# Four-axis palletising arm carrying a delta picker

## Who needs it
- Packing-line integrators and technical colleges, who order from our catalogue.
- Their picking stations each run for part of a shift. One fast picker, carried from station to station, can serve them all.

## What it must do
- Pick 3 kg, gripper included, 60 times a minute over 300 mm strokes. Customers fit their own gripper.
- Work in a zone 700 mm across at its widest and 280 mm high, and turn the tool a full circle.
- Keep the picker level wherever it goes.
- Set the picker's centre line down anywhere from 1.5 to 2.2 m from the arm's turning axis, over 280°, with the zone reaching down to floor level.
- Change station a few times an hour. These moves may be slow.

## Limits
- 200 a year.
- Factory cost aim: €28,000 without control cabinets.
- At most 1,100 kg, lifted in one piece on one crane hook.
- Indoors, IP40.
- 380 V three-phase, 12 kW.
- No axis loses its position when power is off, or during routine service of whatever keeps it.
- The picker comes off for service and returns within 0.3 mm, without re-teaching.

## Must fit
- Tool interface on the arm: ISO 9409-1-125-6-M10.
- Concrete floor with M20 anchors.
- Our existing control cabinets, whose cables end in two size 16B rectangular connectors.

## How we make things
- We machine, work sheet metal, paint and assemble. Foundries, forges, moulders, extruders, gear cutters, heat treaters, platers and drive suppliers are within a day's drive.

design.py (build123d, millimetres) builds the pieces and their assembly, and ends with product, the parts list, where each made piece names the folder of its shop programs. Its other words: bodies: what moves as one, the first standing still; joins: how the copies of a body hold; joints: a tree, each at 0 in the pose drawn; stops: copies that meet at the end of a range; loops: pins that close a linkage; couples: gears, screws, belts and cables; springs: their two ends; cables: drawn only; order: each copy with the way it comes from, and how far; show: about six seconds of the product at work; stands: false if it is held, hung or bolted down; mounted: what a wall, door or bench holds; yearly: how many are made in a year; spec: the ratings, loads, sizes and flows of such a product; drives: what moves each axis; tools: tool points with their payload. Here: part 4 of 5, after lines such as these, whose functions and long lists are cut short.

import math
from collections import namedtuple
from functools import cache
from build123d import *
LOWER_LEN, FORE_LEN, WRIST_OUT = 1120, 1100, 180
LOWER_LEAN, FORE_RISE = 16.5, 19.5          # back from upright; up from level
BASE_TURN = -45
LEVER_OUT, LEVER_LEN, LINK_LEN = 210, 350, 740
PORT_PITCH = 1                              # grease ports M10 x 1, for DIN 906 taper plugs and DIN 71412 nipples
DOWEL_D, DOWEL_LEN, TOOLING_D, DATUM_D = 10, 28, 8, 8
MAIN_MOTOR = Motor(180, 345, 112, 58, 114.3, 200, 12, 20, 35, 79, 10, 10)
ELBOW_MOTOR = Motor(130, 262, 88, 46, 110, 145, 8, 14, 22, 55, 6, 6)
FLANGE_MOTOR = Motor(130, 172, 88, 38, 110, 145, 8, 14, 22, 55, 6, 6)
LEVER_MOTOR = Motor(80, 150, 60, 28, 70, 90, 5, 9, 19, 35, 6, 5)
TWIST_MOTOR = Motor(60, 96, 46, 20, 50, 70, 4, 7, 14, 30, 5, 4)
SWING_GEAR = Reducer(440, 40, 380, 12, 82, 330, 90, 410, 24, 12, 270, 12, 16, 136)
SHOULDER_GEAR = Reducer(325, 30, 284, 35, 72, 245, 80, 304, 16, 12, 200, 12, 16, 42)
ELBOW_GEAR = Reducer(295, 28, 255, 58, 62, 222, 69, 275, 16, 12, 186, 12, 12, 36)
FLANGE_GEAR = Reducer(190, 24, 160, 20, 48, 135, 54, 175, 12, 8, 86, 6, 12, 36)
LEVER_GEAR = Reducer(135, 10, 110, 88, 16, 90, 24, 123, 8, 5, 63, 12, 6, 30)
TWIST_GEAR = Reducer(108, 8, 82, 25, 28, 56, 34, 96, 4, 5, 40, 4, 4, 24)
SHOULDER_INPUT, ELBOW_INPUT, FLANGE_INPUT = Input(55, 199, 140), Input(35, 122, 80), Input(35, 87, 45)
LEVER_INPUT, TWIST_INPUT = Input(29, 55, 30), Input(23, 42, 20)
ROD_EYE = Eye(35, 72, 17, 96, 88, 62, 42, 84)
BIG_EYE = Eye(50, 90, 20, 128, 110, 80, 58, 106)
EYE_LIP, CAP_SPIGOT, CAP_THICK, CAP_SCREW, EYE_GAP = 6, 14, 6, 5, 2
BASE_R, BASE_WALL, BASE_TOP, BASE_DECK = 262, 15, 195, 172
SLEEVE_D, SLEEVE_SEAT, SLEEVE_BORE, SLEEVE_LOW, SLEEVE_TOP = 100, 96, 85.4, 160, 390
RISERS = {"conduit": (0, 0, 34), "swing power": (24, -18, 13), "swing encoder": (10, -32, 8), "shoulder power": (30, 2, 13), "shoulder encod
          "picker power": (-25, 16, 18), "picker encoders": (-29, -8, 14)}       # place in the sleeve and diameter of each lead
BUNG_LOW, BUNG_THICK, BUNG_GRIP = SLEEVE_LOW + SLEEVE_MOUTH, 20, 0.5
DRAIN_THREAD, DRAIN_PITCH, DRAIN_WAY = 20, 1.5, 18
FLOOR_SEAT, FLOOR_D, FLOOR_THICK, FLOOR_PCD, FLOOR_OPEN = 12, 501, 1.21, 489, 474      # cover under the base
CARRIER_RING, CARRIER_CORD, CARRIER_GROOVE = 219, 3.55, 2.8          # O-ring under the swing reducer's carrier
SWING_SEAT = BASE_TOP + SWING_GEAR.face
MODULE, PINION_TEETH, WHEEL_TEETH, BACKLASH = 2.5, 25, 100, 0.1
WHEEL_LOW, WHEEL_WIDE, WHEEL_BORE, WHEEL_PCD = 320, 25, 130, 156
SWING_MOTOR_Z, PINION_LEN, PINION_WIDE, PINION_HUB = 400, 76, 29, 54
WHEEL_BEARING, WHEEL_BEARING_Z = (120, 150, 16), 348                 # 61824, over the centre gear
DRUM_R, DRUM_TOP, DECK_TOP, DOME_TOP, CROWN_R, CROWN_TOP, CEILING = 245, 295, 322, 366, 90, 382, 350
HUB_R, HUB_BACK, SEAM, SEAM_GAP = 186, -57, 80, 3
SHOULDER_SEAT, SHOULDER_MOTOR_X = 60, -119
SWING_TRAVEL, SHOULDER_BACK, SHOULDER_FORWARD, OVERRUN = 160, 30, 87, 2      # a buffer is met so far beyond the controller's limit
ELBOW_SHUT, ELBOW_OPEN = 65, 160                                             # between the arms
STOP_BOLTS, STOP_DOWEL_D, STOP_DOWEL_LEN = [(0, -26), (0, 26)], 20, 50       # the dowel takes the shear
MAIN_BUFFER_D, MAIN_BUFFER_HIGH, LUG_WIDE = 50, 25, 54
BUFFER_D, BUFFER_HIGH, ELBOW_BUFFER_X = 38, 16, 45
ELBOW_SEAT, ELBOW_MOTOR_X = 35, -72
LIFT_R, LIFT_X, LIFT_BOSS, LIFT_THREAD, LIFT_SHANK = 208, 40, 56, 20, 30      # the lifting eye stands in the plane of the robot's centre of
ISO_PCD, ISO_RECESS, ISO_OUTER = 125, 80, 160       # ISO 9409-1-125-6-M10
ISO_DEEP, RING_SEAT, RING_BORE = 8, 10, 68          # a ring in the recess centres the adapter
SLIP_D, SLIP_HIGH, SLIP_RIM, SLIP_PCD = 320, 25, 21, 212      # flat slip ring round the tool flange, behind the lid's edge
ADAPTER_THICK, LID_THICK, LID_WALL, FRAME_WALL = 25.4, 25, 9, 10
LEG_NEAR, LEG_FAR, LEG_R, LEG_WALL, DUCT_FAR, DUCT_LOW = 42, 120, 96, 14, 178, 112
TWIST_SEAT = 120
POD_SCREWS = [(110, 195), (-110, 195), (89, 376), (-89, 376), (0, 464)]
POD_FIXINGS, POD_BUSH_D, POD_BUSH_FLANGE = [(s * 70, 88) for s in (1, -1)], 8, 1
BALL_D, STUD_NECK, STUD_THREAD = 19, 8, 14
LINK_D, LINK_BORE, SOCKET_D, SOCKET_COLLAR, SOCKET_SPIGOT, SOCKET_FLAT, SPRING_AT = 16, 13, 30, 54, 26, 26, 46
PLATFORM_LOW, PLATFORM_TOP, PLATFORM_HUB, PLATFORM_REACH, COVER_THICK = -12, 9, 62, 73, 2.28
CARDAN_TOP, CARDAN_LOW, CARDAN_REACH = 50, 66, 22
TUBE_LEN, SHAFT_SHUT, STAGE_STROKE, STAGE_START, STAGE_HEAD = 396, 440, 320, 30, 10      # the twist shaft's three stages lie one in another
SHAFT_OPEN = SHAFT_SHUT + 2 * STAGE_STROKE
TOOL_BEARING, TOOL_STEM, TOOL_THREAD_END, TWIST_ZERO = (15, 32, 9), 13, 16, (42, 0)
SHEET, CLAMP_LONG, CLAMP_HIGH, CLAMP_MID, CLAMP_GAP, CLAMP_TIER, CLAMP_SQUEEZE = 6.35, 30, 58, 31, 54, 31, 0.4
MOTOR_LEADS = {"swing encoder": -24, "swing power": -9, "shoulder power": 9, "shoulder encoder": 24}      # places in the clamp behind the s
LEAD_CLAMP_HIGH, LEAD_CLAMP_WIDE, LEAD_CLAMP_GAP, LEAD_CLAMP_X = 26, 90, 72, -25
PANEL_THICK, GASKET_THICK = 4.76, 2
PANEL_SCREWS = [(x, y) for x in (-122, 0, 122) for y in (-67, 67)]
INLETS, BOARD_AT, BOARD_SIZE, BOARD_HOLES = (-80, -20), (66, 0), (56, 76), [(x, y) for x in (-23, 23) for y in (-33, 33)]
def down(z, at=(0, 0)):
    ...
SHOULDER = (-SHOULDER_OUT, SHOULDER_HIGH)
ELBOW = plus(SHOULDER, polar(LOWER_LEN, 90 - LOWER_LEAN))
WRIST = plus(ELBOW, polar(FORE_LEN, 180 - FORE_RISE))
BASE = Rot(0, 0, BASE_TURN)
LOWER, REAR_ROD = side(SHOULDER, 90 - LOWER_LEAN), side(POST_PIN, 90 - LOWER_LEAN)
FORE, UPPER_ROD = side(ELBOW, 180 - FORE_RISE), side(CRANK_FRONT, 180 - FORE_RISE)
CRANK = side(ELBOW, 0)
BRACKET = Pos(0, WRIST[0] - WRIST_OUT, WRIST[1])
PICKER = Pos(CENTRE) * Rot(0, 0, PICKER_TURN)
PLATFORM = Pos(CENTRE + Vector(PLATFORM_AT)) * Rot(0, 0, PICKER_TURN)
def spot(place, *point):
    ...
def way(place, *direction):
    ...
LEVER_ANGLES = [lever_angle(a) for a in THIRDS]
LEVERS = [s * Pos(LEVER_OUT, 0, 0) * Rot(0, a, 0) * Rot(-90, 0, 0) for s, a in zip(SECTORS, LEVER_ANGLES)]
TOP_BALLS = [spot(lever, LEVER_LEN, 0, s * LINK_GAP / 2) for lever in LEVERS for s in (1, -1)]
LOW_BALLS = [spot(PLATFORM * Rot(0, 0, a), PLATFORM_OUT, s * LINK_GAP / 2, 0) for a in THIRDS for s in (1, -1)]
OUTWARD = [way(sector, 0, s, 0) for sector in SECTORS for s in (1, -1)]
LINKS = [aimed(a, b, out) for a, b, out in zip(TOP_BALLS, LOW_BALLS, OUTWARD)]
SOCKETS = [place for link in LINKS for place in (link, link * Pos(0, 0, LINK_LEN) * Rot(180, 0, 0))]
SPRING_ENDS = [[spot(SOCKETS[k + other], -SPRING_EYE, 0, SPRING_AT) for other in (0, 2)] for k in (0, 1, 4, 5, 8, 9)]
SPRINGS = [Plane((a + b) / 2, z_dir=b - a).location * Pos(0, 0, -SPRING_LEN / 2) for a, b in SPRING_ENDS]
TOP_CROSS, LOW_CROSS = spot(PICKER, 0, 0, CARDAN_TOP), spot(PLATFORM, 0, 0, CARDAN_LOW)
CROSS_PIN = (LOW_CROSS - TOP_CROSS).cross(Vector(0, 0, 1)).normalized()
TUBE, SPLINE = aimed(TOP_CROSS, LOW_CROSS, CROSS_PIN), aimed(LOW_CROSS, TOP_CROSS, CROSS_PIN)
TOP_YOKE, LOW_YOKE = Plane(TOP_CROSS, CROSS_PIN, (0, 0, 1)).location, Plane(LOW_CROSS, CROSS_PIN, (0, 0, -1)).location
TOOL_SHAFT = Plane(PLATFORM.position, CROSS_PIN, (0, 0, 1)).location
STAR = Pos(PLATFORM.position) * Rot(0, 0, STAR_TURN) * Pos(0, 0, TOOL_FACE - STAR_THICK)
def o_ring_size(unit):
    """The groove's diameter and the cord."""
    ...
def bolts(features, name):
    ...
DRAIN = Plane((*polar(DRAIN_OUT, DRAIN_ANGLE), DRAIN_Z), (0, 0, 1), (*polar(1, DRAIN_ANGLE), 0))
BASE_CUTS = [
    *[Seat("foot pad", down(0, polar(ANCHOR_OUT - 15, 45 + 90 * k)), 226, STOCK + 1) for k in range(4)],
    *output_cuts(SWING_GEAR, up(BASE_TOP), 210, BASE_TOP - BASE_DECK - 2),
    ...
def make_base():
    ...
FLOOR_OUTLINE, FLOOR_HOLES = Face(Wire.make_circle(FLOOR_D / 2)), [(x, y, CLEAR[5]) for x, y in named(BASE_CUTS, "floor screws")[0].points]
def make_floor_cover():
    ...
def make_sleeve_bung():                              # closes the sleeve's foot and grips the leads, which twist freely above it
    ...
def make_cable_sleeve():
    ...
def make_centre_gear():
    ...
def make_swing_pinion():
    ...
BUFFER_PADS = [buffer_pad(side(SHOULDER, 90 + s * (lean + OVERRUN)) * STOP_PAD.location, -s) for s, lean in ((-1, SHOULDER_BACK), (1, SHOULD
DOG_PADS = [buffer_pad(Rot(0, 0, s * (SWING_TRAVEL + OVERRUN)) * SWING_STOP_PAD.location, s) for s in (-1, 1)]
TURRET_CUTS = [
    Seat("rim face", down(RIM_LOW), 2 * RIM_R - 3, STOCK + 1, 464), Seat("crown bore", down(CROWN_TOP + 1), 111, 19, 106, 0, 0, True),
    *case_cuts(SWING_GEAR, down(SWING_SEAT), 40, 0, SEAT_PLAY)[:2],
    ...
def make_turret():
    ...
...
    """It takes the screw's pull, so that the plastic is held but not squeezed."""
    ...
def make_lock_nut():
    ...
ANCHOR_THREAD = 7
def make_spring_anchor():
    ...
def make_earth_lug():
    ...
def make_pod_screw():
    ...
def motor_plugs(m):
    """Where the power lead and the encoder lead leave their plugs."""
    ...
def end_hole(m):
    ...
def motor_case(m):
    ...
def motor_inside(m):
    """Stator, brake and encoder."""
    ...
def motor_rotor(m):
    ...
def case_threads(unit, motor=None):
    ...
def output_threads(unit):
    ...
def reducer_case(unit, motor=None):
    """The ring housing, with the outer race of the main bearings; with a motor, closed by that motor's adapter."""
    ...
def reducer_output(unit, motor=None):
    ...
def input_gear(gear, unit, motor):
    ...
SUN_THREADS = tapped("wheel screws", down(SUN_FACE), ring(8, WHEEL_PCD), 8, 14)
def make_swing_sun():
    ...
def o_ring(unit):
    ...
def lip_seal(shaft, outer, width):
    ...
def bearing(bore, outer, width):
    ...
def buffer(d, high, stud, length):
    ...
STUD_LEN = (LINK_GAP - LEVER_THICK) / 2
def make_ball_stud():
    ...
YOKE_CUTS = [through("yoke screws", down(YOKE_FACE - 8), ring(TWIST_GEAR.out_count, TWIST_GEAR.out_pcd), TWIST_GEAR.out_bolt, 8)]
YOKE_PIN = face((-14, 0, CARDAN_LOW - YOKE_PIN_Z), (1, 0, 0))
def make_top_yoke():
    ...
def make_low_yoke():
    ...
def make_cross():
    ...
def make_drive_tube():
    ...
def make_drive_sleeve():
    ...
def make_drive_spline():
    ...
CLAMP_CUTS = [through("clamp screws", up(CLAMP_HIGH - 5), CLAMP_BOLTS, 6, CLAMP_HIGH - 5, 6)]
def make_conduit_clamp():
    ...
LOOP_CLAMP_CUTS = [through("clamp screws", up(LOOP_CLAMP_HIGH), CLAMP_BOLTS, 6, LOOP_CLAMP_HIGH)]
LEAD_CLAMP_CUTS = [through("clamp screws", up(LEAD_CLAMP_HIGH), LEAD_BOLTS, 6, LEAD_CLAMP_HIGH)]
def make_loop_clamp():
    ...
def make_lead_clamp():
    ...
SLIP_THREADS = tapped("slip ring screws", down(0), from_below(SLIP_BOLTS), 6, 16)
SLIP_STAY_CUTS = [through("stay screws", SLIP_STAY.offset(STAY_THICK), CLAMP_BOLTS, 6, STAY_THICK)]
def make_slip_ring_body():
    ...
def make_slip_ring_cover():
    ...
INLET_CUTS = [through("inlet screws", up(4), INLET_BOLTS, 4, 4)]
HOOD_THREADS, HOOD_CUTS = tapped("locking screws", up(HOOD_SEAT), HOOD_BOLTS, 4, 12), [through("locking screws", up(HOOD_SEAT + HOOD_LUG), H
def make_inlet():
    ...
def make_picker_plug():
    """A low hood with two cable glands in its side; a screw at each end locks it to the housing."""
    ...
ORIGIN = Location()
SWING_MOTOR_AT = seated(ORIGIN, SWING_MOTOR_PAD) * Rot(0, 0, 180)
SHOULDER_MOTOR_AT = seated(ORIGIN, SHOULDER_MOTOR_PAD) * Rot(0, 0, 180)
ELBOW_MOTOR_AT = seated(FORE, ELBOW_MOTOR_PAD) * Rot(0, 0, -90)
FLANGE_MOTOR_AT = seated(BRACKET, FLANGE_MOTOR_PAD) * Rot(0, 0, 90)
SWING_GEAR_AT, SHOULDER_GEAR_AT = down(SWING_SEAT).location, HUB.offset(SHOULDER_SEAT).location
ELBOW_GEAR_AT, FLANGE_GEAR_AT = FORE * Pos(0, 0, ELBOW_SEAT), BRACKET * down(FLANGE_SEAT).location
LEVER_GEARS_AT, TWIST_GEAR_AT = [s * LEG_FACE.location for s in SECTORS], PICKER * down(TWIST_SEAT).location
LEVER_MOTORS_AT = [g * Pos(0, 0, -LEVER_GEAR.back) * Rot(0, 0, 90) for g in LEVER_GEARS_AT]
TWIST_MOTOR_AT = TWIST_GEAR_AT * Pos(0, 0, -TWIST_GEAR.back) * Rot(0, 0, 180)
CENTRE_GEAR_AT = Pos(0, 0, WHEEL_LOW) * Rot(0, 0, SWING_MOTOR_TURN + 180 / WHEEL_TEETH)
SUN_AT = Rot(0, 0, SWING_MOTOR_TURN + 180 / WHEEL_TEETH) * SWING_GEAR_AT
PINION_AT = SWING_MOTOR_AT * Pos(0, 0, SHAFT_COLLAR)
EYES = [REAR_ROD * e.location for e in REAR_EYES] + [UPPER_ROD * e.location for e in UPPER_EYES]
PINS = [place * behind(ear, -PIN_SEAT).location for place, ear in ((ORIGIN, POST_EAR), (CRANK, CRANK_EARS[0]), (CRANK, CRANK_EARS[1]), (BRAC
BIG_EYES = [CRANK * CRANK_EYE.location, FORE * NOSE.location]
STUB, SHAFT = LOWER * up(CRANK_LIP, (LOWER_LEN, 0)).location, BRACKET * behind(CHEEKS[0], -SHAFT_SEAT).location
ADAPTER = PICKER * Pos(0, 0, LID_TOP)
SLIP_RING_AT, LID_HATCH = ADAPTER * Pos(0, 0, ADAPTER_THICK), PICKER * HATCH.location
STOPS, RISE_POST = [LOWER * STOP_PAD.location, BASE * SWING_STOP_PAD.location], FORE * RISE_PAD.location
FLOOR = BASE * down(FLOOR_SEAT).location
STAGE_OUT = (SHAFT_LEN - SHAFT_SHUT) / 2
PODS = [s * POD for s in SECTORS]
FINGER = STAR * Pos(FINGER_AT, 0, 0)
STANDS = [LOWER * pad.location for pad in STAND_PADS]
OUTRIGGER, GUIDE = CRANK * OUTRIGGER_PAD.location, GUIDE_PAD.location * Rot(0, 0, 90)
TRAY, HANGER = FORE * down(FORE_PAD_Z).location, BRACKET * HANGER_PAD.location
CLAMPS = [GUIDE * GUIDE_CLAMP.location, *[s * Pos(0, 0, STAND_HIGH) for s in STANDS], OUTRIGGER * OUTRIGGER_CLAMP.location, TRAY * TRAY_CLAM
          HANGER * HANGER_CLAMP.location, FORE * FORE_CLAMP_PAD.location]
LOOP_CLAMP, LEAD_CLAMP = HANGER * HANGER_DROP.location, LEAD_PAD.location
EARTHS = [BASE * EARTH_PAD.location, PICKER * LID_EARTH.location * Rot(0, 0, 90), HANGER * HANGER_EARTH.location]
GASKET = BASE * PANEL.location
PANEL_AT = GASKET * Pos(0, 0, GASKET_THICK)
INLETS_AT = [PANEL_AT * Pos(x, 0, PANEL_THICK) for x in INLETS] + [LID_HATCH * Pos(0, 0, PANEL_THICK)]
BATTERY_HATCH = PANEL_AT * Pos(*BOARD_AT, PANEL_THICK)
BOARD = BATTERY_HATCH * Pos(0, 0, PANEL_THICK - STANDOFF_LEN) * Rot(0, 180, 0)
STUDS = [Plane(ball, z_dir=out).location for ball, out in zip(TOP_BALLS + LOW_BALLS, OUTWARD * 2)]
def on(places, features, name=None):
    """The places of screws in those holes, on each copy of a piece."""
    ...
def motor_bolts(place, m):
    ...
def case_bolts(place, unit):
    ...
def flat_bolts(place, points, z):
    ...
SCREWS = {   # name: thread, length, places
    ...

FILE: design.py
    "Adapter screw": (10, 40, on(ADAPTER, ADAPTER_CUTS, "tool bolts")),
    "Ear screw": (12, 45, on(PICKER, LID_CUTS, "ear bolts")),
    "Lid screw": (6, 30, on(PICKER, LID_CUTS, "lid screws")),
    "Picker case screw": (5, 20, [p for g in LEVER_GEARS_AT for p in case_bolts(g, LEVER_GEAR)] + case_bolts(TWIST_GEAR_AT, TWIST_GEAR)),
    "Lever motor screw": (5, 20, [p for m in LEVER_MOTORS_AT for p in motor_bolts(m, LEVER_MOTOR)]),
    "Lever draw screw": (5, LEVER_INPUT.screw, [m * Pos(0, 0, LEVER_INPUT.length) for m in LEVER_MOTORS_AT]),
    "Lever screw": (6, 45, on(LEVERS, LEVER_CUTS, "output bolts")),
    "Twist motor screw": (4, 16, motor_bolts(TWIST_MOTOR_AT, TWIST_MOTOR)),
    "Twist draw screw": (4, TWIST_INPUT.screw, [TWIST_MOTOR_AT * Pos(0, 0, TWIST_INPUT.length)]),
    "Yoke screw": (4, 16, on(TOP_YOKE, YOKE_CUTS)),
    "Hatch screw": (4, 12, on(LID_HATCH, HATCH_CUTS, "hatch screws") + on(BATTERY_HATCH, CELL_HATCH_CUTS, "hatch screws")),
    "Pod fixing screw": (5, 16, [p * Pos(0, 0, POD_BUSH_FLANGE) for p in on(PODS, POD_TOP_CUTS)]),
    "Cover screw": (4, 10, flat_bolts(PLATFORM, COVER_SCREWS, TOOL_STACK + COVER_THICK)),
    "Star screw": (5, 20, on(STAR, STAR_CUTS, "star screws")),
    "Finger screw": (4, 16, on(STAR, STAR_CUTS, "finger screws")),
    "Bracket screw": (8, 20, on(GUIDE, GUIDE_CUTS, "guide screws") + on(STANDS, STAND_CUTS, "stand screws") + on(OUTRIGGER, OUTRIGGER_CUTS, "outrigger screws")
                      + flat_bolts(TRAY, TRAY_BOLTS, SHEET) + flat_bolts(HANGER, HANGER_BOLTS, SHEET)),
    "Clamp screw": (6, 60, on(CLAMPS, CLAMP_CUTS)),
    "Loop clamp screw": (6, 40, on(LOOP_CLAMP, LOOP_CLAMP_CUTS)),
    "Lead clamp screw": (6, 35, on(LEAD_CLAMP, LEAD_CLAMP_CUTS)),
    "Slip ring screw": (6, 30, on(ADAPTER, ADAPTER_CUTS, "slip ring screws")),
    "Stay screw": (6, 10, on(BRACKET, SLIP_STAY_CUTS)),
    "Floor screw": (5, 10, flat_bolts(FLOOR, [hole[:2] for hole in FLOOR_HOLES], FLOOR_THICK)),
    "Panel screw": (5, 16, flat_bolts(PANEL_AT, PANEL_SCREWS, PANEL_THICK)),
    "Inlet screw": (4, 10, on(INLETS_AT, INLET_CUTS)),
    "Plug screw": (4, 16, on(INLETS_AT[2], HOOD_CUTS)),
    "Earth screw": (6, 10, [earth * Pos(0, 0, 1) for earth in EARTHS]),
    "Board screw": (3, 8, flat_bolts(BOARD, BOARD_HOLES, BOARD_THICK)),
}
PLUGS = bolts(TURRET_CUTS, "swing grease ports") + bolts(TURRET_CUTS, "shoulder grease ports") + on(LOWER, LOWER_CUTS, "grease ports") + on(FORE, FORE_CUTS, "grease ports") \
    + on(BRACKET, BRACKET_CUTS, "grease ports") + on(LOWER, LOWER_CUTS, "drain port") + on(LOWER, LOWER_CUTS, "datum ports") + on(BRACKET, FLANGE_DRAIN_CUTS, "drain port")
# Dowels and blanking plugs, by the piece that they are pressed into
DOWELS = {"Tool flange-1": on(BRACKET, TOOL_FLANGE_CUTS, "dowel hole"), "Turret-1": bolts(TURRET_CUTS, "post dowels"),
          "Picker lid-1": on(PICKER, LID_CUTS, "ear dowels"), "Picker frame-1": on(PICKER, FRAME_CUTS, "lid dowels")}
BLANKS = {"Base-1": on(BASE, BASE_CUTS, "tooling holes"), "Picker frame-1": on(PICKER, FRAME_CUTS, "bowl holes"), "Picker lid-1": on(PICKER, LID_CUTS, "tooling holes")}


def screws(name):
    size, length, places = SCREWS[name]
    return [place * cap_screw(size, length) for place in places]


def pair(eye):
    return Pos(0, 0, EYE_LIP), Pos(0, 0, stack_end(eye) - eye.width)


def copies(places, piece, *within):
    return [place * inner * piece for place in places for inner in within or [ORIGIN]]


if __name__ == "__main__":
    assembly = Compound(children=[
        BASE * make_base(),  # Base-1
        make_cable_sleeve(),  # Cable sleeve-1
        Pos(0, 0, BUNG_LOW) * make_sleeve_bung(),  # Sleeve bung-1
        FLOOR * make_floor_cover(),  # Floor cover-1
        make_turret(),  # Turret-1
        make_rod_post(),  # Rod post-1
        CENTRE_GEAR_AT * make_centre_gear(),  # Centre gear-1
        PINION_AT * make_swing_pinion(),  # Swing pinion-1
        Pos(0, 0, WHEEL_BEARING_Z) * bearing(*WHEEL_BEARING)[0],  # Centre bearing inner-1
        Pos(0, 0, WHEEL_BEARING_Z) * bearing(*WHEEL_BEARING)[1],  # Centre bearing outer-1
        LOWER * make_lower_arm(),  # Lower arm-1
        *copies(STOPS, make_stop_block()),  # Stop block
        *copies(STOPS, dowel(STOP_DOWEL_D, STOP_DOWEL_LEN), Pos(0, 0, -STOP_DOWEL_LEN / 2)),  # Stop dowel
        RISE_POST * make_rise_stop(),  # Rise stop-1
        FORE * make_forearm(),  # Forearm-1
        CRANK * make_bell_crank(),  # Bell crank-1
        REAR_ROD * make_rear_rod(),  # Rear rod-1
        UPPER_ROD * make_upper_rod(),  # Upper rod-1
        BRACKET * make_wrist_bracket(),  # Wrist bracket-1
        BRACKET * make_tool_flange(),  # Tool flange-1
        *copies(PINS, make_rod_pin()),  # Rod pin
        *copies(EYES, make_rod_cap()),  # Rod cap
        *copies(PINS, make_small_inner_spacer(), Pos(0, 0, EYE_LIP + ROD_EYE.width)),  # Small inner spacer
        *copies(EYES, make_small_outer_spacer(), Pos(0, 0, EYE_LIP + ROD_EYE.width)),  # Small outer spacer
        *copies([*[p * Pos(0, 0, stack_end(ROD_EYE)) for p in PINS], PINION_AT * Pos(0, 0, PINION_LEN)], make_small_washer()),  # Small washer
        *copies(PINS, bearing(*ROD_EYE[:3])[0], *pair(ROD_EYE)),  # Rod bearing inner
        *copies(EYES, bearing(*ROD_EYE[:3])[1], *pair(ROD_EYE)),  # Rod bearing outer
        STUB * make_crank_stub(),  # Crank stub-1
        SHAFT * make_wrist_shaft(),  # Wrist shaft-1
        SHAFT * Pos(0, 0, stack_end(BIG_EYE)) * make_wrist_sleeve(),  # Wrist sleeve-1
        BIG_EYES[0] * make_crank_cap(),  # Crank cap-1
        BIG_EYES[1] * make_nose_cap(),  # Nose cap-1
        *copies([STUB, SHAFT], make_large_inner_spacer(), Pos(0, 0, EYE_LIP + BIG_EYE.width)),  # Large inner spacer
        *copies(BIG_EYES, make_large_outer_spacer(), Pos(0, 0, EYE_LIP + BIG_EYE.width)),  # Large outer spacer
        *copies([STUB * Pos(0, 0, stack_end(BIG_EYE)), SHAFT * Pos(0, 0, SHAFT_END + 1.5)], make_large_washer()),  # Large washer
        *copies([STUB, SHAFT], bearing(*BIG_EYE[:3])[0], *pair(BIG_EYE)),  # Pivot bearing inner
        *copies(BIG_EYES, bearing(*BIG_EYE[:3])[1], *pair(BIG_EYE)),  # Pivot bearing outer
        *copies([SWING_MOTOR_AT, SHOULDER_MOTOR_AT], motor_case(MAIN_MOTOR)),  # Main motor
        *copies([SWING_MOTOR_AT, SHOULDER_MOTOR_AT], motor_inside(MAIN_MOTOR)[0]),  # Main stator
        *copies([SWING_MOTOR_AT, SHOULDER_MOTOR_AT], motor_inside(MAIN_MOTOR)[1]),  # Main brake
        *copies([SWING_MOTOR_AT, SHOULDER_MOTOR_AT], motor_inside(MAIN_MOTOR)[2]),  # Main encoder
        *copies([SWING_MOTOR_AT, SHOULDER_MOTOR_AT], motor_rotor(MAIN_MOTOR)),  # Main rotor
        *copies([ELBOW_MOTOR_AT], motor_case(ELBOW_MOTOR)),  # Elbow motor
        *copies([ELBOW_MOTOR_AT], motor_inside(ELBOW_MOTOR)[0]),  # Elbow stator
        *copies([ELBOW_MOTOR_AT], motor_inside(ELBOW_MOTOR)[1]),  # Elbow brake
        *copies([ELBOW_MOTOR_AT], motor_inside(ELBOW_MOTOR)[2]),  # Elbow encoder
        *copies([ELBOW_MOTOR_AT], motor_rotor(ELBOW_MOTOR)),  # Elbow rotor
        *copies([FLANGE_MOTOR_AT], motor_case(FLANGE_MOTOR)),  # Flange motor
        *copies([FLANGE_MOTOR_AT], motor_inside(FLANGE_MOTOR)[0]),  # Flange stator
        *copies([FLANGE_MOTOR_AT], motor_inside(FLANGE_MOTOR)[1]),  # Flange brake
        *copies([FLANGE_MOTOR_AT], motor_inside(FLANGE_MOTOR)[2]),  # Flange encoder
        *copies([FLANGE_MOTOR_AT], motor_rotor(FLANGE_MOTOR)),  # Flange rotor
        *copies(LEVER_MOTORS_AT, motor_case(LEVER_MOTOR)),  # Lever motor
        *copies(LEVER_MOTORS_AT, motor_inside(LEVER_MOTOR)[0]),  # Lever stator
        *copies(LEVER_MOTORS_AT, motor_inside(LEVER_MOTOR)[1]),  # Lever brake
        *copies(LEVER_MOTORS_AT, motor_inside(LEVER_MOTOR)[2]),  # Lever encoder
        *copies(LEVER_MOTORS_AT, motor_rotor(LEVER_MOTOR)),  # Lever rotor
        *copies([TWIST_MOTOR_AT], motor_case(TWIST_MOTOR)),  # Twist motor
        *copies([TWIST_MOTOR_AT], motor_inside(TWIST_MOTOR)[0]),  # Twist stator
        *copies([TWIST_MOTOR_AT], motor_inside(TWIST_MOTOR)[1]),  # Twist brake
        *copies([TWIST_MOTOR_AT], motor_inside(TWIST_MOTOR)[2]),  # Twist encoder
        *copies([TWIST_MOTOR_AT], motor_rotor(TWIST_MOTOR)),  # Twist rotor
        SWING_GEAR_AT * reducer_case(SWING_GEAR),  # Swing reducer case-1
        BASE * SWING_GEAR_AT * reducer_output(SWING_GEAR),  # Swing reducer output-1
        SUN_AT * make_swing_sun(),  # Swing reducer input-1
        SHOULDER_GEAR_AT * reducer_case(SHOULDER_GEAR),  # Shoulder reducer case-1
        LOWER * Pos(0, 0, SHOULDER_SEAT) * reducer_output(SHOULDER_GEAR),  # Shoulder reducer output-1
        SHOULDER_MOTOR_AT * input_gear(SHOULDER_INPUT, SHOULDER_GEAR, MAIN_MOTOR),  # Shoulder reducer input-1
        ELBOW_GEAR_AT * reducer_case(ELBOW_GEAR),  # Elbow reducer case-1
        LOWER * Pos(LOWER_LEN, 0, ELBOW_SEAT) * reducer_output(ELBOW_GEAR),  # Elbow reducer output-1
        ELBOW_MOTOR_AT * input_gear(ELBOW_INPUT, ELBOW_GEAR, ELBOW_MOTOR),  # Elbow reducer input-1
        FLANGE_GEAR_AT * reducer_case(FLANGE_GEAR),  # Flange reducer case-1
        FLANGE_GEAR_AT * reducer_output(FLANGE_GEAR),  # Flange reducer output-1
        FLANGE_MOTOR_AT * input_gear(FLANGE_INPUT, FLANGE_GEAR, FLANGE_MOTOR),  # Flange reducer input-1
        SWING_GEAR_AT * Pos(0, 0, -SWING_GEAR.back / 2) * o_ring(SWING_GEAR),  # Swing O ring-1
        SHOULDER_GEAR_AT * Pos(0, 0, -SHOULDER_GEAR.back / 2) * o_ring(SHOULDER_GEAR),  # Shoulder O ring-1
        ELBOW_GEAR_AT * Pos(0, 0, -ELBOW_GEAR.back / 2) * o_ring(ELBOW_GEAR),  # Elbow O ring-1
        FLANGE_GEAR_AT * Pos(0, 0, -FLANGE_GEAR.back / 2) * o_ring(FLANGE_GEAR),  # Flange O ring-1
        Pos(0, 0, BASE_TOP - CARRIER_GROOVE / 2) * Solid.make_torus((CARRIER_RING + CARRIER_CORD) / 2, CARRIER_CORD / 2),  # Carrier O ring-1
        down(CROWN_TOP).location * lip_seal(SLEEVE_D, 120, 12),  # Sleeve seal-1
        SHOULDER_MOTOR_AT * Pos(0, 0, 10) * lip_seal(SHOULDER_INPUT.hub, 72, 8),  # Shoulder seal-1
        *copies([ELBOW_MOTOR_AT, FLANGE_MOTOR_AT], lip_seal(ELBOW_INPUT.hub, 52, 8), Pos(0, 0, 10)),  # Input seal
        *copies([p.location for p in BUFFER_PADS + DOG_PADS] + [LOWER * p.location for p in ELBOW_BUFFER_PADS], buffer(MAIN_BUFFER_D, MAIN_BUFFER_HIGH, 10, 15)),  # Main buffer
        RISE_POST * RISE_BUFFER_PAD.location * buffer(BUFFER_D, BUFFER_HIGH, 8, 13),  # Buffer-1
        FORE * LIFT_PAD.location * make_eyebolt(),  # Eyebolt-1

        *copies(sum(BLANKS.values(), []), make_blanking_plug()),  # Blanking plug
        *copies(PLUGS, set_screw(10, 8)),  # Grease plug
        BASE * DRAIN.location * set_screw(DRAIN_THREAD, 10),  # Drain plug-1
        SLIP_RING_AT * make_slip_ring_body(),  # Slip ring body-1
        BRACKET * make_slip_ring_cover(),  # Slip ring cover-1
        ADAPTER * make_adapter_plate(),  # Adapter plate-1
        ADAPTER * Pos(0, 0, ADAPTER_THICK - RING_SEAT) * make_centring_ring(),  # Centring ring-1
        *copies(sum(DOWELS.values(), []), dowel(DOWEL_D, DOWEL_LEN), Pos(0, 0, -DOWEL_LEN / 2)),  # Dowel
        PICKER * make_picker_lid(),  # Picker lid-1
        PICKER * make_picker_frame(),  # Picker frame-1
        *copies(PODS, make_pod_top()),  # Pod top
        *copies(PODS, make_pod_bottom()),  # Pod bottom
        *copies(on(PODS, POD_TOP_CUTS), make_pod_bush()),  # Pod bush
        *copies(PODS, make_pod_screw(), *[down(-7, at).location for at in POD_SCREWS]),  # Pod screw
        *copies(LEVER_GEARS_AT, reducer_case(LEVER_GEAR, LEVER_MOTOR)),  # Lever reducer case
        *copies(LEVERS, reducer_output(LEVER_GEAR, LEVER_MOTOR), down(LEG_NEAR).location),  # Lever reducer output
        *copies(LEVER_MOTORS_AT, input_gear(LEVER_INPUT, LEVER_GEAR, LEVER_MOTOR)),  # Lever reducer input
        TWIST_GEAR_AT * reducer_case(TWIST_GEAR, TWIST_MOTOR),  # Twist reducer case-1
        TOP_YOKE * down(TWIST_SEAT - CARDAN_TOP).location * reducer_output(TWIST_GEAR, TWIST_MOTOR),  # Twist reducer output-1
        TWIST_MOTOR_AT * input_gear(TWIST_INPUT, TWIST_GEAR, TWIST_MOTOR),  # Twist reducer input-1
        *copies(LEVERS, make_lever()),  # Lever
        *copies(STUDS, make_ball_stud()),  # Ball stud
        *copies(SOCKETS, make_ball_socket()),  # Ball socket
        *copies(SOCKETS, make_ball_cup(), Rot(0, 90, 0)),  # Ball cup
        *copies(LINKS, tube(LINK_BORE, LINK_D, SOCKET_COLLAR, LINK_LEN - SOCKET_COLLAR)),  # Link tube
        *copies(on(SOCKETS, SOCKET_CUTS), make_spring_anchor()),  # Spring anchor
        *copies(SPRINGS, make_link_spring()),  # Link spring
        PLATFORM * make_platform(),  # Platform-1
        PLATFORM * Pos(0, 0, TOOL_STACK) * make_bearing_cover(),  # Bearing cover-1
        *copies([PLATFORM], bearing(*TOOL_BEARING)[0], Pos(0, 0, TOOL_SEAT), Pos(0, 0, TOOL_SEAT + TOOL_BEARING[2])),  # Tool bearing inner
        *copies([PLATFORM], bearing(*TOOL_BEARING)[1], Pos(0, 0, TOOL_SEAT), Pos(0, 0, TOOL_SEAT + TOOL_BEARING[2])),  # Tool bearing outer
        TOOL_SHAFT * make_tool_shaft(),  # Tool shaft-1
        TOOL_SHAFT * Pos(0, 0, TOOL_STACK) * make_lock_nut(),  # Lock nut-1
        STAR * make_tool_star(),  # Tool star-1
        FINGER * make_finger(),  # Finger-1
        FINGER * FINGER_PAD.location * buffer(22, 44, 6, 11),  # Finger pad-1
        TOP_YOKE * make_top_yoke(),  # Top yoke-1
        LOW_YOKE * make_low_yoke(),  # Low yoke-1
        *copies([TUBE, SPLINE], make_cross()),  # Cardan cross
        TUBE * make_drive_tube(),  # Drive tube-1
        TUBE * Pos(0, 0, STAGE_START + STAGE_OUT) * make_drive_sleeve(),  # Drive sleeve-1
        SPLINE * make_drive_spline(),  # Drive spline-1
        LOW_YOKE * YOKE_PIN.location * dowel(5, 28),  # Yoke pin-1
        *copies(STANDS, make_conduit_stand()),  # Conduit stand
        OUTRIGGER * make_outrigger(),  # Outrigger-1
        GUIDE * make_harness_guide(),  # Harness guide-1
        TRAY * make_cable_tray(),  # Cable tray-1
        HANGER * make_wrist_hanger(),  # Wrist hanger-1
        *copies(CLAMPS, make_conduit_clamp()),  # Conduit clamp
        LOOP_CLAMP * make_loop_clamp(),  # Loop clamp-1
        LEAD_CLAMP * make_lead_clamp(),  # Lead clamp-1
        *copies([TRAY * Pos(x, 0, 0) for x in TRAY_TIES], make_cable_tie()),  # Cable tie
        LID_HATCH * make_lid_hatch(),  # Lid hatch-1
        INLETS_AT[2] * make_picker_plug(),  # Picker plug-1
        *copies(EARTHS, make_earth_lug()),  # Earth lug
        GASKET * make_panel_gasket(),  # Panel gasket-1
        PANEL_AT * make_connector_panel(),  # Connector panel-1
        *copies(INLETS_AT, make_inlet()),  # Inlet
        BATTERY_HATCH * make_battery_hatch(),  # Battery hatch-1
        BOARD * make_battery_board(),  # Battery board-1
        *copies([BATTERY_HATCH * down(PANEL_THICK, p).location for p in BOARD_HOLES], tube(3, STANDOFF_D, 0, STANDOFF_LEN)),  # Standoff
        *screws("Swing output screw"),  # Swing output screw
        *screws("Centre gear screw"),  # Centre gear screw
        *screws("Turret screw"),  # Turret screw
        *screws("Pinion screw"),  # Pinion screw
        *screws("Main motor screw"),  # Main motor screw
        *screws("Shoulder case screw"),  # Shoulder case screw
        *screws("Shoulder output screw"),  # Shoulder output screw
        *screws("Shoulder draw screw"),  # Shoulder draw screw
        *screws("Stop screw"),  # Stop screw
        *screws("Rise stop screw"),  # Rise stop screw
        *screws("Post screw"),  # Post screw
        *screws("Elbow case screw"),  # Elbow case screw
        *screws("Elbow output screw"),  # Elbow output screw
        *screws("Elbow draw screw"),  # Elbow draw screw
        *screws("Arm motor screw"),  # Arm motor screw
        *screws("Stub screw"),  # Stub screw
        *screws("Pin screw"),  # Pin screw
        *screws("End screw"),  # End screw
        *screws("Cap screw"),  # Cap screw
        *screws("Shaft screw"),  # Shaft screw
        *screws("Flange case screw"),  # Flange case screw
        *screws("Flange output screw"),  # Flange output screw
        *screws("Flange draw screw"),  # Flange draw screw
        *screws("Adapter screw"),  # Adapter screw
        *screws("Ear screw"),  # Ear screw
        *screws("Lid screw"),  # Lid screw
        *screws("Picker case screw"),  # Picker case screw
        *screws("Lever motor screw"),  # Lever motor screw
        *screws("Lever draw screw"),  # Lever draw screw
        *screws("Lever screw"),  # Lever screw
        *screws("Twist motor screw"),  # Twist motor screw
        *screws("Twist draw screw"),  # Twist draw screw
        *screws("Yoke screw"),  # Yoke screw
        *screws("Hatch screw"),  # Hatch screw
        *screws("Pod fixing screw"),  # Pod fixing screw
        *screws("Cover screw"),  # Cover screw
        *screws("Star screw"),  # Star screw
        *screws("Finger screw"),  # Finger screw
        *screws("Bracket screw"),  # Bracket screw
        *screws("Clamp screw"),  # Clamp screw
        *screws("Loop clamp screw"),  # Loop clamp screw
        *screws("Lead clamp screw"),  # Lead clamp screw
        *screws("Slip ring screw"),  # Slip ring screw
        *screws("Stay screw"),  # Stay screw
        *screws("Floor screw"),  # Floor screw
        *screws("Panel screw"),  # Panel screw
        *screws("Inlet screw"),  # Inlet screw
        *screws("Plug screw"),  # Plug screw
        *screws("Earth screw"),  # Earth screw
        *screws("Board screw"),  # Board screw
    ])


# ================================================================ the product
def c(name, *numbers):
    """Copies of a piece by their numbers; of a screw, all of them if none are given."""
    return [f"{name}-{k}" for k in numbers or range(1, len(SCREWS[name][2]) + 1 if name in SCREWS else 2)]


def nth(name, k, each):
    """The k-th set of so many copies."""
    return c(name, *range((k - 1) * each + 1, k * each + 1))


def stator(name, k=1):
    return [f"{name} {part}-{k}" for part in ("motor", "stator", "brake", "encoder")]


def pin_set(k):
    return c("Rod pin", k) + nth("Pin screw", k, 4) + nth("Rod bearing inner", k, 2) + c("Small inner spacer", k) + c("Small washer", k) + c("End screw", k)


def eye_set(k):
    return nth("Rod bearing outer", k, 2) + c("Small outer spacer", k) + c("Rod cap", k) + nth("Cap screw", k, 4)


def pivot_inner(k):
    return nth("Pivot bearing inner", k, 2) + c("Large inner spacer", k) + c("Large washer", k) + c("End screw", 4 + k)


def pivot_outer(k):
    return nth("Pivot bearing outer", k, 2) + c("Large outer spacer", k) + nth("Cap screw", 4 + k, 4)


def clamp_set(*numbers):
    return [name for k in numbers for name in c("Conduit clamp", k) + nth("Clamp screw", k, 2)]


RED, BLACK, ANODISED, STEEL, DARK = "#c9252d paint", "#17171a paint", "#1b1b1e anodise", "zinc steel", "blackened steel"
IRON, CAST_ALU, ALU, C45, S235 = "ductile iron", "aluminium A356", "aluminium 6061-T6", "steel C45", "mild steel S235"
# The foundry delivers A356 in temper T6 and iron stress-relieved; neither is listed as a step
MADE = {
    "Base": (IRON, BLACK), "Turret": (IRON, RED), "Rod post": (IRON, RED), "Lower arm": (IRON, RED), "Forearm": (CAST_ALU, RED), "Wrist bracket": (CAST_ALU, RED),
    "Bell crank": (CAST_ALU, BLACK), "Rear rod": (CAST_ALU, BLACK), "Upper rod": (CAST_ALU, BLACK), "Cable sleeve": (S235, DARK), "Stop block": (C45, DARK),
    "Centre gear": ("case-hardening steel 16MnCr5", "steel"), "Swing pinion": ("case-hardening steel 16MnCr5", "steel"), "Tool flange": (C45, DARK),
    "Rod pin": (C45, DARK), "Crank stub": (C45, DARK), "Wrist shaft": (C45, DARK), "Wrist sleeve": (C45, DARK),
    "Rod cap": (ALU, ANODISED), "Crank cap": (ALU, ANODISED), "Nose cap": (ALU, ANODISED),
    "Small inner spacer": (S235, DARK), "Small outer spacer": (S235, DARK), "Large inner spacer": (S235, DARK), "Large outer spacer": (S235, DARK),
    "Small washer": (C45, DARK), "Large washer": (C45, DARK), "Adapter plate": (ALU, RED), "Picker lid": (CAST_ALU, RED), "Picker frame": (CAST_ALU, RED),
    "Pod top": ("ABS", "#d62a26 plastic"), "Pod bottom": ("ABS", "#1c1d22 plastic"), "Lever": (ALU, ANODISED), "Ball socket": (ALU, ANODISED),
    "Link spring": ("stainless steel 304", "stainless steel"), "Platform": (ALU, ANODISED), "Bearing cover": (S235, DARK), "Tool shaft": (C45, DARK),
    "Tool star": (ALU, "aluminium"), "Finger": (ALU, "aluminium"), "Conduit stand": (S235, BLACK), "Outrigger": (S235, BLACK), "Harness guide": (S235, BLACK),
    "Cable tray": (S235, BLACK), "Wrist hanger": (S235, BLACK), "Connector panel": (S235, STEEL), "Panel gasket": ("rubber NBR", "black rubber"), "Battery board": ("FR4", "green plastic"),
    "Rise stop": (ALU, ANODISED), "Centring ring": (S235, DARK), "Ball cup": ("acetal (POM)", "black plastic"), "Lid hatch": (S235, STEEL), "Battery hatch": (S235, STEEL),
    "Floor cover": (S235, STEEL), "Sleeve bung": ("rubber NBR", "black rubber")}
pieces = {name: {"folder": name.lower().replace(" ", "_"), "material": material, "finish": finish} for name, (material, finish) in MADE.items()}
pieces.update({name: {"bought": f"ISO4762 M{size}x{length}", "finish": DARK if name in ("Ear screw", "Stop screw") else STEEL} for name, (size, length, _) in SCREWS.items()})


def unit(bought, material, finish, grams=None, holes=()):
    return {"bought": bought, "material": material, "finish": finish, **({"grams": grams} if grams else {}), **({"threads": [t for h in holes for t in threads(h)]} if holes else {})}


for name, m, grams, sold in (("Main", MAIN_MOTOR, 33000, "5.5 kW 35 N m at 1500 rpm, frame 180, with 50 N m"), ("Elbow", ELBOW_MOTOR, 15500, "2.3 kW 15 N m at 1500 rpm, frame 130, with 20 N m"),
                             ("Flange", FLANGE_MOTOR, 8500, "1 kW 4.8 N m at 2000 rpm, frame 130, with 10 N m"), ("Lever", LEVER_MOTOR, 3600, "750 W 2.4 N m at 3000 rpm, frame 80, with 3.2 N m"),
                             ("Twist", TWIST_MOTOR, 1400, "200 W 0.64 N m at 3000 rpm, frame 60, with 1.3 N m")):
    sold = f"AC servo motor {sold} 24 V brake, thermal protector and 17 bit absolute encoder, up to 3000 rpm"
    pieces.update({f"{name} motor": unit(sold, "aluminium", BLACK, 0.25 * grams), f"{name} stator": unit(sold, "steel", "copper", 0.4 * grams),
                   f"{name} rotor": unit(sold, "steel", "steel", 0.22 * grams, [end_hole(m)]), f"{name} brake": unit(sold, "steel", STEEL, 0.12 * grams),
                   f"{name} encoder": unit(sold, "plastic", "green plastic", 0.01 * grams)})
for name, u, m, grams, finish, sold in (("Swing", SWING_GEAR, None, 80000, "steel", "hollow cycloidal reducer RV-320C, 35.61:1, 3136 N m"),
                                        ("Shoulder", SHOULDER_GEAR, None, 57000, "steel", "cycloidal reducer RV-500N, 192.75:1, 4900 N m"),
                                        ("Elbow", ELBOW_GEAR, None, 44000, "steel", "cycloidal reducer RV-380N, 185:1, 3724 N m"),
                                        ("Flange", FLANGE_GEAR, None, 9600, "steel", "cycloidal reducer RV-40E, 81:1, 412 N m"),
                                        ("Lever", LEVER_GEAR, LEVER_MOTOR, 4800, DARK, "planetary reducer 110, flange output, 35:1"), ("Twist", TWIST_GEAR, TWIST_MOTOR, 1500, DARK, "planetary reducer 82, flange output, 10:1")):
    pieces.update({f"{name} reducer case": unit(sold, "steel", finish, 0.38 * grams, case_threads(u, m)), f"{name} reducer output": unit(sold, "steel", finish, 0.58 * grams, [output_threads(u)]),
                   f"{name} reducer input": unit(sold, "steel", "steel", holes=[SUN_THREADS] * (u is SWING_GEAR))})
for name, u, inside in (("Swing", SWING_GEAR, 365), ("Shoulder", SHOULDER_GEAR, 272), ("Elbow", ELBOW_GEAR, 243), ("Flange", FLANGE_GEAR, 150)):      # each is stretched into its groove
    pieces[f"{name} O ring"] = unit(f"O-ring {inside} x {o_ring_size(u)[1]} NBR", "rubber NBR", "black rubber")
for name, sold in (("Rod", "ball bearing 6207-2RS"), ("Pivot", "ball bearing 6210-2RS"), ("Tool", "ball bearing 6002-2RS"), ("Centre", "ball bearing 61824")):
    pieces.update({f"{name} bearing {part}": unit(sold, "steel", "steel") for part in ("inner", "outer")})
CARDAN = f"three-stage telescopic cardan shaft 32 with end stops, hexagons 15 and 10, {SHAFT_SHUT} to {SHAFT_OPEN} long"
SLIP_RING = f"through-bore pancake slip ring {ISO_OUTER} x {SLIP_D} x {SLIP_HIGH} for servo drives, 13 rings 250 V 15 A and 16 signal rings 2 A, with keyed plug and torque arm"
pieces.update({
    "Slip ring body": unit(SLIP_RING, "aluminium", ANODISED, 2400, [SLIP_THREADS]), "Slip ring cover": unit(SLIP_RING, "aluminium", ANODISED, 800),
    "Eyebolt": {**unit(f"lifting eyebolt DIN 580 M{LIFT_THREAD}, 1200 kg", "steel", STEEL), "threads": [thread(LIFT_THREAD, (0, 0, 0), (0, 0, -LIFT_SHANK), True)]},
    "Drain plug": {**unit(f"taper plug DIN 906 M{DRAIN_THREAD} x {DRAIN_PITCH}", "steel", STEEL), "threads": [thread(DRAIN_THREAD, (0, 0, 0), (0, 0, -10), True, DRAIN_PITCH)]},
    "Sleeve seal": unit("radial shaft seal 100 x 120 x 12 FKM", "rubber FKM", "black rubber"), "Shoulder seal": unit("radial shaft seal 55 x 72 x 8 FKM", "rubber FKM", "black rubber"),
    "Input seal": unit("radial shaft seal 35 x 52 x 8 FKM", "rubber FKM", "black rubber"),
    "Carrier O ring": unit(f"O-ring {CARRIER_RING} x {CARRIER_CORD} NBR", "rubber NBR", "black rubber"),
    "Buffer": {**unit("polyurethane buffer 38 x 16 on an M8 stud", "steel", "#d9771f plastic", 45), "threads": [thread(8, (0, 0, 0), (0, 0, -13), True)]},
    "Main buffer": {**unit("polyurethane buffer 50 x 25 on an M10 stud", "steel", "#d9771f plastic", 100), "threads": [thread(10, (0, 0, 0), (0, 0, -15), True)]},
    "Finger pad": {**unit("rubber bumper 22 x 44 on an M6 stud", "steel", "black rubber", 25), "threads": [thread(6, (0, 0, 0), (0, 0, -11), True)]},
    "Ball stud": {**unit("hardened ball stud 19, M8", "stainless steel", "stainless steel"), "threads": [thread(8, (0, 0, -STUD_LEN), (0, 0, -STUD_LEN - STUD_THREAD), True)]},
    "Spring anchor": {**unit("spring anchor M4 with a 1.8 eye", "stainless steel", "stainless steel"), "threads": [thread(4, (0, 0, 0), (0, 0, -ANCHOR_THREAD), True)]},
    "Earth lug": unit("toothed ring terminal M6 for a 4 mm2 earth wire", "copper", "copper"),
    "Grease plug": {**unit("taper plug DIN 906 M10 x 1", "steel", STEEL), "threads": [thread(10, (0, 0, 0), (0, 0, -8), True, PORT_PITCH)]},
    "Lock nut": {**unit("slotted lock nut KM2, M15 x 1", "steel", "steel"), "threads": [thread(TOOL_BEARING[0], (0, 0, 0), (0, 0, NUT_HIGH), pitch=NUT_PITCH)]},
    "Yoke pin": {"bought": "ISO2338 5x28"}, "Dowel": {"bought": f"ISO2338 {DOWEL_D}x{DOWEL_LEN}"},
    "Stop dowel": unit(f"hardened dowel pin ISO 8734 {STOP_DOWEL_D} x {STOP_DOWEL_LEN}", "steel", "steel"),
    "Blanking plug": unit(f"push-in blanking plug for an {TOOLING_D} hole", "rubber NBR", "black rubber"), "Pod bush": unit("flanged compression limiter M5, 3 long", "steel", STEEL),
    "Pod screw": {"bought": "TAPPING 2.9x19"}, "Standoff": {"bought": f"STANDOFF M3x{STANDOFF_LEN}"},
    "Link tube": unit(f"carbon fibre tube {LINK_D} x {LINK_BORE}, {LINK_LEN - 2 * SOCKET_COLLAR} long", "carbon fibre", "#15161c plastic", 70),
    "Top yoke": unit(CARDAN, "steel", DARK), "Low yoke": unit(CARDAN, "steel", DARK), "Cardan cross": unit(CARDAN, "steel", "steel"),
    "Drive tube": unit(CARDAN, "aluminium", DARK), "Drive sleeve": unit(CARDAN, "steel", DARK), "Drive spline": unit(CARDAN, "steel", DARK),
    "Conduit clamp": unit("split clamp for conduit NW29, with a tier for cables 18 and 14", "PA6", "black plastic", 90),
    "Loop clamp": unit("split twin clamp for cables 18 and 14", "PA6", "black plastic", 50),
    "Lead clamp": unit("split row clamp for two cables 13 and two cables 8", "PA6", "black plastic", 60),
    "Cable tie": unit(f"cable tie {TIE_WIDE} x 250", "PA6", "white plastic"),
    "Picker plug": unit("heavy-duty connector, low hood 16B with screw locking, two cable glands and keyed modular insert, 500 V 16 A", "aluminium", BLACK, 320),
    "Inlet": unit("heavy-duty connector, bulkhead housing 16B with keyed modular insert, 500 V 40 A", "aluminium", "grey paint", 260, [HOOD_THREADS])})

bodies = {
    "base": c("Base"),
    "turret": c("Turret") + c("Rod post") + c("Post screw") + c("Swing reducer case") + c("Swing O ring") + c("Turret screw") + c("Sleeve seal") + stator("Main", 1) + stator("Main", 2)
    + c("Main motor screw") + c("Shoulder reducer case") + c("Shoulder O ring") + c("Shoulder case screw") + c("Shoulder seal") + nth("Main buffer", 1, 4) + c("Grease plug", *range(1, 8))
    + c("Centre bearing outer") + c("Dowel", 2, 3) + pin_set(1) + c("Harness guide") + nth("Bracket screw", 1, 2) + clamp_set(1) + c("Lead clamp") + c("Lead clamp screw"),
    "centre gear": c("Centre gear") + c("Swing reducer input") + c("Centre gear screw") + c("Centre bearing inner"),
    "swing rotor": c("Main rotor", 1) + c("Swing pinion") + c("Small washer", 5) + c("Pinion screw"),
    "shoulder rotor": c("Main rotor", 2) + c("Shoulder reducer input") + c("Shoulder draw screw"),
    "lower arm": c("Lower arm") + c("Shoulder reducer output") + c("Shoulder output screw") + c("Elbow reducer output") + c("Elbow output screw") + c("Stop block") + c("Stop screw", 1, 2)
    + c("Stop dowel") + c("Main buffer", 5, 6) + c("Grease plug", 8, 9, 10, 16, 17, 18) + c("Crank stub") + c("Stub screw") + pivot_inner(1)
    + c("Conduit stand", 1, 2) + c("Bracket screw", 3, 4, 5, 6) + clamp_set(2, 3),
    "forearm": c("Forearm") + c("Elbow reducer case") + c("Elbow O ring") + c("Elbow case screw") + c("Input seal", 1) + stator("Elbow") + nth("Arm motor screw", 1, 4)
    + c("Grease plug", 11, 12, 13) + pivot_outer(2) + c("Nose cap") + c("Cable tray") + nth("Bracket screw", 5, 2) + clamp_set(5, 7) + c("Rise stop") + c("Rise stop screw") + c("Buffer")
    + c("Eyebolt") + c("Cable tie", 1, 2),
    "elbow rotor": c("Elbow rotor") + c("Elbow reducer input") + c("Elbow draw screw"),
    "bell crank": c("Bell crank") + pivot_outer(1) + c("Crank cap") + pin_set(2) + pin_set(3) + c("Outrigger") + nth("Bracket screw", 4, 2) + clamp_set(4),
    "rear rod": c("Rear rod") + eye_set(1) + eye_set(2),
    "upper rod": c("Upper rod") + eye_set(3) + eye_set(4),
    "wrist": c("Wrist bracket") + c("Wrist shaft") + c("Shaft screw") + c("Wrist sleeve") + pivot_inner(2) + pin_set(4) + c("Flange reducer case") + c("Flange O ring")
    + c("Flange case screw") + c("Input seal", 2) + stator("Flange") + nth("Arm motor screw", 2, 4) + c("Grease plug", 14, 15) + c("Wrist hanger") + nth("Bracket screw", 6, 2) + clamp_set(6)
    + c("Loop clamp") + c("Loop clamp screw") + c("Slip ring cover") + c("Stay screw") + c("Earth lug", 3) + c("Earth screw", 3),
    "flange rotor": c("Flange rotor") + c("Flange reducer input") + c("Flange draw screw"),
    "picker": c("Tool flange") + c("Flange reducer output") + c("Flange output screw") + c("Adapter plate") + c("Dowel", 1, 4, 5, 6, 7) + c("Adapter screw") + c("Picker lid") + c("Ear screw")
    + c("Picker frame") + c("Lid screw") + c("Centring ring") + c("Blanking plug", *range(5, 20)) + c("Earth lug", 2) + c("Earth screw", 2)
    + c("Lid hatch") + nth("Hatch screw", 1, 4) + c("Inlet", 3) + nth("Inlet screw", 3, 4) + c("Picker plug") + c("Plug screw") + nth("Pod bush", 1, 6)
    + c("Pod top", 1, 2, 3) + c("Pod bottom", 1, 2, 3) + nth("Pod screw", 1, 3 * len(POD_SCREWS)) + c("Pod fixing screw")
    + c("Lever reducer case", 1, 2, 3) + c("Twist reducer case") + c("Picker case screw") + stator("Lever", 1) + stator("Lever", 2) + stator("Lever", 3) + c("Lever motor screw")
    + stator("Twist") + c("Twist motor screw") + c("Grease plug", 19) + c("Slip ring body") + c("Slip ring screw"),
    **{f"lever {k}": c("Lever", k) + c("Lever reducer output", k) + nth("Lever screw", k, LEVER_GEAR.out_count) + nth("Ball stud", k, 2) for k in (1, 2, 3)},
    **{f"lever rotor {k}": c("Lever rotor", k) + c("Lever reducer input", k) + c("Lever draw screw", k) for k in (1, 2, 3)},
    **{f"link {k}": c("Link tube", k) + nth("Ball socket", k, 2) + nth("Ball cup", k, 2) + nth("Spring anchor", k, 2) + (nth("Link spring", (k + 1) // 2, 2) if k % 2 else []) for k in range(1, 7)},
    "platform": c("Platform") + nth("Ball stud", 2, 6) + c("Tool bearing outer", 1, 2) + c("Bearing cover") + c("Cover screw"),
    "twist rotor": c("Twist rotor") + c("Twist reducer input") + c("Twist draw screw"),
    "top yoke": c("Top yoke") + c("Twist reducer output") + c("Yoke screw"), "top cross": c("Cardan cross", 1), "drive tube": c("Drive tube"),
    "drive sleeve": c("Drive sleeve"), "drive spline": c("Drive spline"), "low cross": c("Cardan cross", 2),
    "tool": c("Tool shaft") + c("Lock nut") + c("Low yoke") + c("Yoke pin") + c("Tool bearing inner", 1, 2) + c("Tool star") + c("Star screw") + c("Finger") + c("Finger screw") + c("Finger pad")}

X, Y, Z = Vector(1, 0, 0), Vector(0, 1, 0), Vector(0, 0, 1)


def joint(name, on, moves, at, axis, kind="hinge", **more):
    return {"name": name, "type": kind, "on": on, "moves": moves, "at": list(at), "axis": list(axis), **more}


STAGE_RANGE = [round(end - STAGE_OUT, 2) for end in (0, STAGE_STROKE)]
# Ranges count from the pose as drawn. Swing 160 each way from the base's front; lower arm 30 back to 87 forward; 65 to 160 between the arms; levers 46.5 up to 86.5 down.
# Each range is that of one axis; buffers stand just beyond those of swing, shoulder and elbow. The controller also limits the axes together:
#   it keeps the forearm under 30 above level, just short of the rise stop, and the tool above the floor
#   it keeps the platform in a dome 800 across and 320 high, within the ball joints' swing
joints = [
    joint("swing", "base", "turret", (0, 0, SWING_SEAT), Z, range=[BASE_TURN - SWING_TRAVEL, BASE_TURN + SWING_TRAVEL]),
    joint("shoulder", "turret", "lower arm", (SEAM, *SHOULDER), X, range=[LOWER_LEAN - SHOULDER_BACK, LOWER_LEAN + SHOULDER_FORWARD]),
    joint("elbow", "lower arm", "forearm", (SEAM, *ELBOW), X, range=[90 - LOWER_LEAN + FORE_RISE - between for between in (ELBOW_OPEN, ELBOW_SHUT)], after={"shoulder": 60}),
    joint("wrist pivot", "forearm", "wrist", (0, *WRIST), X),
    joint("flange", "wrist", "picker", spot(BRACKET, 0, 0, FLANGE_FACE), Z, range=[-360, 360]),
    joint("crank pivot", "lower arm", "bell crank", spot(BIG_EYES[0], 0, 0, 50), X),
    joint("rear rod pivot", "turret", "rear rod", spot(EYES[0], 0, 0, 40), X),
    joint("upper rod pivot", "bell crank", "upper rod", spot(EYES[2], 0, 0, 40), X),
    joint("centre gear", "turret", "centre gear", (0, 0, WHEEL_LOW), Z),
    joint("swing rotor", "turret", "swing rotor", SWING_MOTOR_AT.position, Z),
    joint("shoulder rotor", "turret", "shoulder rotor", SHOULDER_MOTOR_AT.position, X),
    joint("elbow rotor", "forearm", "elbow rotor", ELBOW_MOTOR_AT.position, X),
    joint("flange rotor", "wrist", "flange rotor", FLANGE_MOTOR_AT.position, Z),
    *[joint(f"lever {k + 1}", "picker", f"lever {k + 1}", spot(LEVERS[k], 0, 0, LEG_NEAR), OUTWARD[2 * k], range=[round(end - LEVER_ANGLES[k], 1) for end in (-46.5, 86.5)]) for k in range(3)],
    *[joint(f"lever rotor {k + 1}", "picker", f"lever rotor {k + 1}", LEVER_MOTORS_AT[k].position, OUTWARD[2 * k]) for k in range(3)],
    *[joint(f"link {k + 1}", f"lever {k // 2 + 1}", f"link {k + 1}", TOP_BALLS[k], way(LINKS[k], 0, 0, 1), "ball") for k in range(6)],
    joint("platform", "link 1", "platform", LOW_BALLS[0], Z, "ball"),
    joint("twist", "picker", "top yoke", spot(PICKER, 0, 0, TWIST_SEAT), Z, range=[-360, 360]),
    joint("twist rotor", "picker", "twist rotor", TWIST_MOTOR_AT.position, Z),
    joint("top cross", "top yoke", "top cross", TOP_CROSS, CROSS_PIN),
    joint("drive tube", "top cross", "drive tube", TOP_CROSS, way(TUBE, 0, 1, 0)),
    joint("telescope", "drive tube", "drive sleeve", spot(TUBE, 0, 0, TUBE_LEN), way(TUBE, 0, 0, 1), "slide", range=STAGE_RANGE),
    joint("inner telescope", "drive sleeve", "drive spline", spot(TUBE, 0, 0, TUBE_LEN + STAGE_OUT), way(TUBE, 0, 0, 1), "slide", range=STAGE_RANGE),
    joint("low cross", "drive spline", "low cross", LOW_CROSS, way(TUBE, 0, 1, 0)),
    joint("tool", "platform", "tool", PLATFORM.position, Z)]
stops = [{"joint": name, "at": end, "between": c(outer) + c(inner)} for name, outer, inner in (("telescope", "Drive tube", "Drive sleeve"), ("inner telescope", "Drive sleeve", "Drive spline"))
         for end in STAGE_RANGE]
loops = [{"between": ["rear rod", "bell crank"], "at": list(spot(EYES[1], 0, 0, 40)), "axis": list(X)},
         {"between": ["upper rod", "wrist"], "at": list(spot(EYES[3], 0, 0, 40)), "axis": list(X)},
         *[{"between": [f"link {k + 1}", "platform"], "type": "ball", "at": list(LOW_BALLS[k]), "axis": list(OUTWARD[k])} for k in range(1, 6)],
         *[{"between": ["low cross", "tool"], "at": list(LOW_CROSS + CROSS_PIN * ear), "axis": list(CROSS_PIN)} for ear in (-11.5, 11.5)]]


def geared(rotor, axis, ratio, name, k=1):
    return {"follows": rotor, "drive": axis, "ratio": ratio, "between": c(f"{name} reducer input", k) + c(f"{name} reducer output", k), "unit": True}


couples = [geared("centre gear", "swing", -35.61, "Swing"),
           {"follows": "swing rotor", "drive": "centre gear", "ratio": -WHEEL_TEETH / PINION_TEETH, "between": ["Swing pinion-1", "Centre gear-1"]},
           geared("shoulder rotor", "shoulder", 192.75, "Shoulder"), geared("elbow rotor", "elbow", -185, "Elbow"), geared("flange rotor", "flange", 81, "Flange"),
           *[geared(f"lever rotor {k}", f"lever {k}", 35, "Lever", k) for k in (1, 2, 3)], geared("twist rotor", "twist", 10, "Twist")]


def drive(axis, name, k, rated, peak, speed):
    return {"joint": axis, "by": c(f"{name} stator", k) + c(f"{name} rotor", k), "rated": rated, "peak": peak, "speed": speed, "brake": True}


# Rated torque is the lesser of the reducer's and of the motor's times the ratio times 0.85, rounded down;
# peak is the drive's limit, within what motor and reducer bear when they start and stop.
drives = [drive("swing", "Main", 1, 3100, 7800, 84), drive("shoulder", "Main", 2, 4900, 12000, 52), drive("elbow", "Elbow", 1, 2350, 5200, 52), drive("flange", "Flange", 1, 330, 990, 198),
          *[drive(f"lever {k}", "Lever", k, 71, 210, 500) for k in (1, 2, 3)], drive("twist", "Twist", 1, 5.4, 16, 1200)]

joins = [["Cable sleeve-1", "Base-1", "press"], ["Sleeve seal-1", "Turret-1", "press"], ["Shoulder seal-1", "Turret-1", "press"], ["Input seal-1", "Forearm-1", "press"],
         ["Input seal-2", "Wrist bracket-1", "press"], ["Yoke pin-1", "Tool shaft-1", "press"], ["Sleeve bung-1", "Cable sleeve-1", "press"],
         ["Stop dowel-1", "Lower arm-1", "press"], ["Stop dowel-2", "Base-1", "press"], ["Centre bearing inner-1", "Swing reducer input-1", "press"],
         *[[f"{name}-{k + 1}", host, "press"] for name, hosts in (("Dowel", DOWELS), ("Blanking plug", BLANKS)) for k, host in enumerate(h for h in hosts for _ in hosts[h])],
         *[[name, "Cable tray-1", "linked"] for name in c("Cable tie", 1, 2)],
         *[[f"Ball cup-{k}", f"Ball socket-{k}", "press"] for k in range(1, len(SOCKETS) + 1)],
         *[[name, "Battery hatch-1", "press"] for name in nth("Standoff", 1, 4)], *[[name, f"Link tube-{k}", "glue"] for k in range(1, 7) for name in nth("Ball socket", k, 2)]]
springs = [{"copy": f"Link spring-{k + 1}", "from": [f"link {k // 2 * 2 + 1}", list(a)], "to": [f"link {k // 2 * 2 + 2}", list(b)]} for k, (a, b) in enumerate(SPRING_ENDS)]


def lead(d, *points):
    """A cable through (body, point) or (body, point, direction); without a direction it heads from its last point to its next."""
    at = [Vector(p[1]) for p in points]
    heading = lambda k: Vector(points[k][2]) if len(points[k]) > 2 else (at[min(k + 1, len(at) - 1)] - at[k]).normalized() + (at[k] - at[max(k - 1, 0)]).normalized()
    return {"d": d, "finish": "black rubber", "through": [[p[0], list(at[k]), list(heading(k).normalized())] for k, p in enumerate(points)]}


def at(body, place, point, direction=None):
    return (body, spot(place, *point), *([way(place, *direction)] if direction else []))


def clamped(body, k, sense, y=0, z=0):
    """Straight through a conduit clamp, or through its upper tier."""
    return [at(body, CLAMPS[k - 1], (sense * x, y, CLAMP_MID + z), (sense, 0, 0)) for x in (-CLAMP_LONG / 2, CLAMP_LONG / 2)]


def plug(body, place, motor, k):
    return at(body, place, tuple(motor_plugs(motor)[k]), (0, -1, 0))


def earth_wire(body, k, start, bend):
    return {**lead(4, start, at(body, EARTHS[k], bend), at(body, EARTHS[k], (0, 20, 2.9), (0, -1, 0))), "finish": "green plastic"}


def riser(name, k, x, y):
    """A lead's diameter, and its way from a pole of a base connector through the bung and up the cable sleeve, in which the bundle twists with the swing."""
    *sleeve, d = RISERS[name]
    return [d, at("base", INLETS_AT[k], (x, y, -18), (0, 0, -1)),
            *[at(body, ORIGIN, (*sleeve, z), (0, 0, 1)) for body, z in (("base", BUNG_LOW + BUNG_THICK / 2), ("turret", SLEEVE_TOP + 4))]]


def turret_lead(name, pole, bow, onward, motor, n):
    """From the base to a motor on the turret. The bow between sleeve and lead clamp pays out what the twist takes up, so that no pull reaches the plug."""
    held = [at("turret", LEAD_CLAMP, (x, MOTOR_LEADS[name], LEAD_CLAMP_HIGH / 2), (-1, 0, 0)) for x in (CLAMP_LONG / 2, -CLAMP_LONG / 2)]
    return lead(*riser(name, *pole), ("turret", bow), *held, *[("turret", p) for p in onward], plug("turret", motor, MAIN_MOTOR, n))


def dress(y, z, shift):
    """From the turret's guide up the outside of the lower arm to the outrigger."""
    near = lambda *p: Vector(p) + Vector(shift)
    return [("turret", (0, 85 + y, 540 + z)), ("turret", (-110 - z // 2, 234 + z // 2, 680 + z + y)), *clamped("turret", 1, -1, y, z), ("turret", near(300, 372, 690)), ("turret", near(440, 220, 530)),
            ("turret", near(445, -60, 400)), ("lower arm", near(410 + 2.5 * z, -350, 580)), *clamped("lower arm", 2, 1, y, z), *clamped("lower arm", 3, 1, y, z),
            ("lower arm", near(430 + 2.5 * z, 130 + z, 1560 - 2 * z)), ("bell crank", near(330, 640 + z, 1760 - 3 * z)), *clamped("bell crank", 4, 1, y, z)]


def wrist_bow(x, z):
    """The top of the bow between the forearm's last clamp and the wrist's. It pays out what the wrist pivot takes up as the forearm rises."""
    return ("forearm", (x, -915, z), (-1, -2, 1))
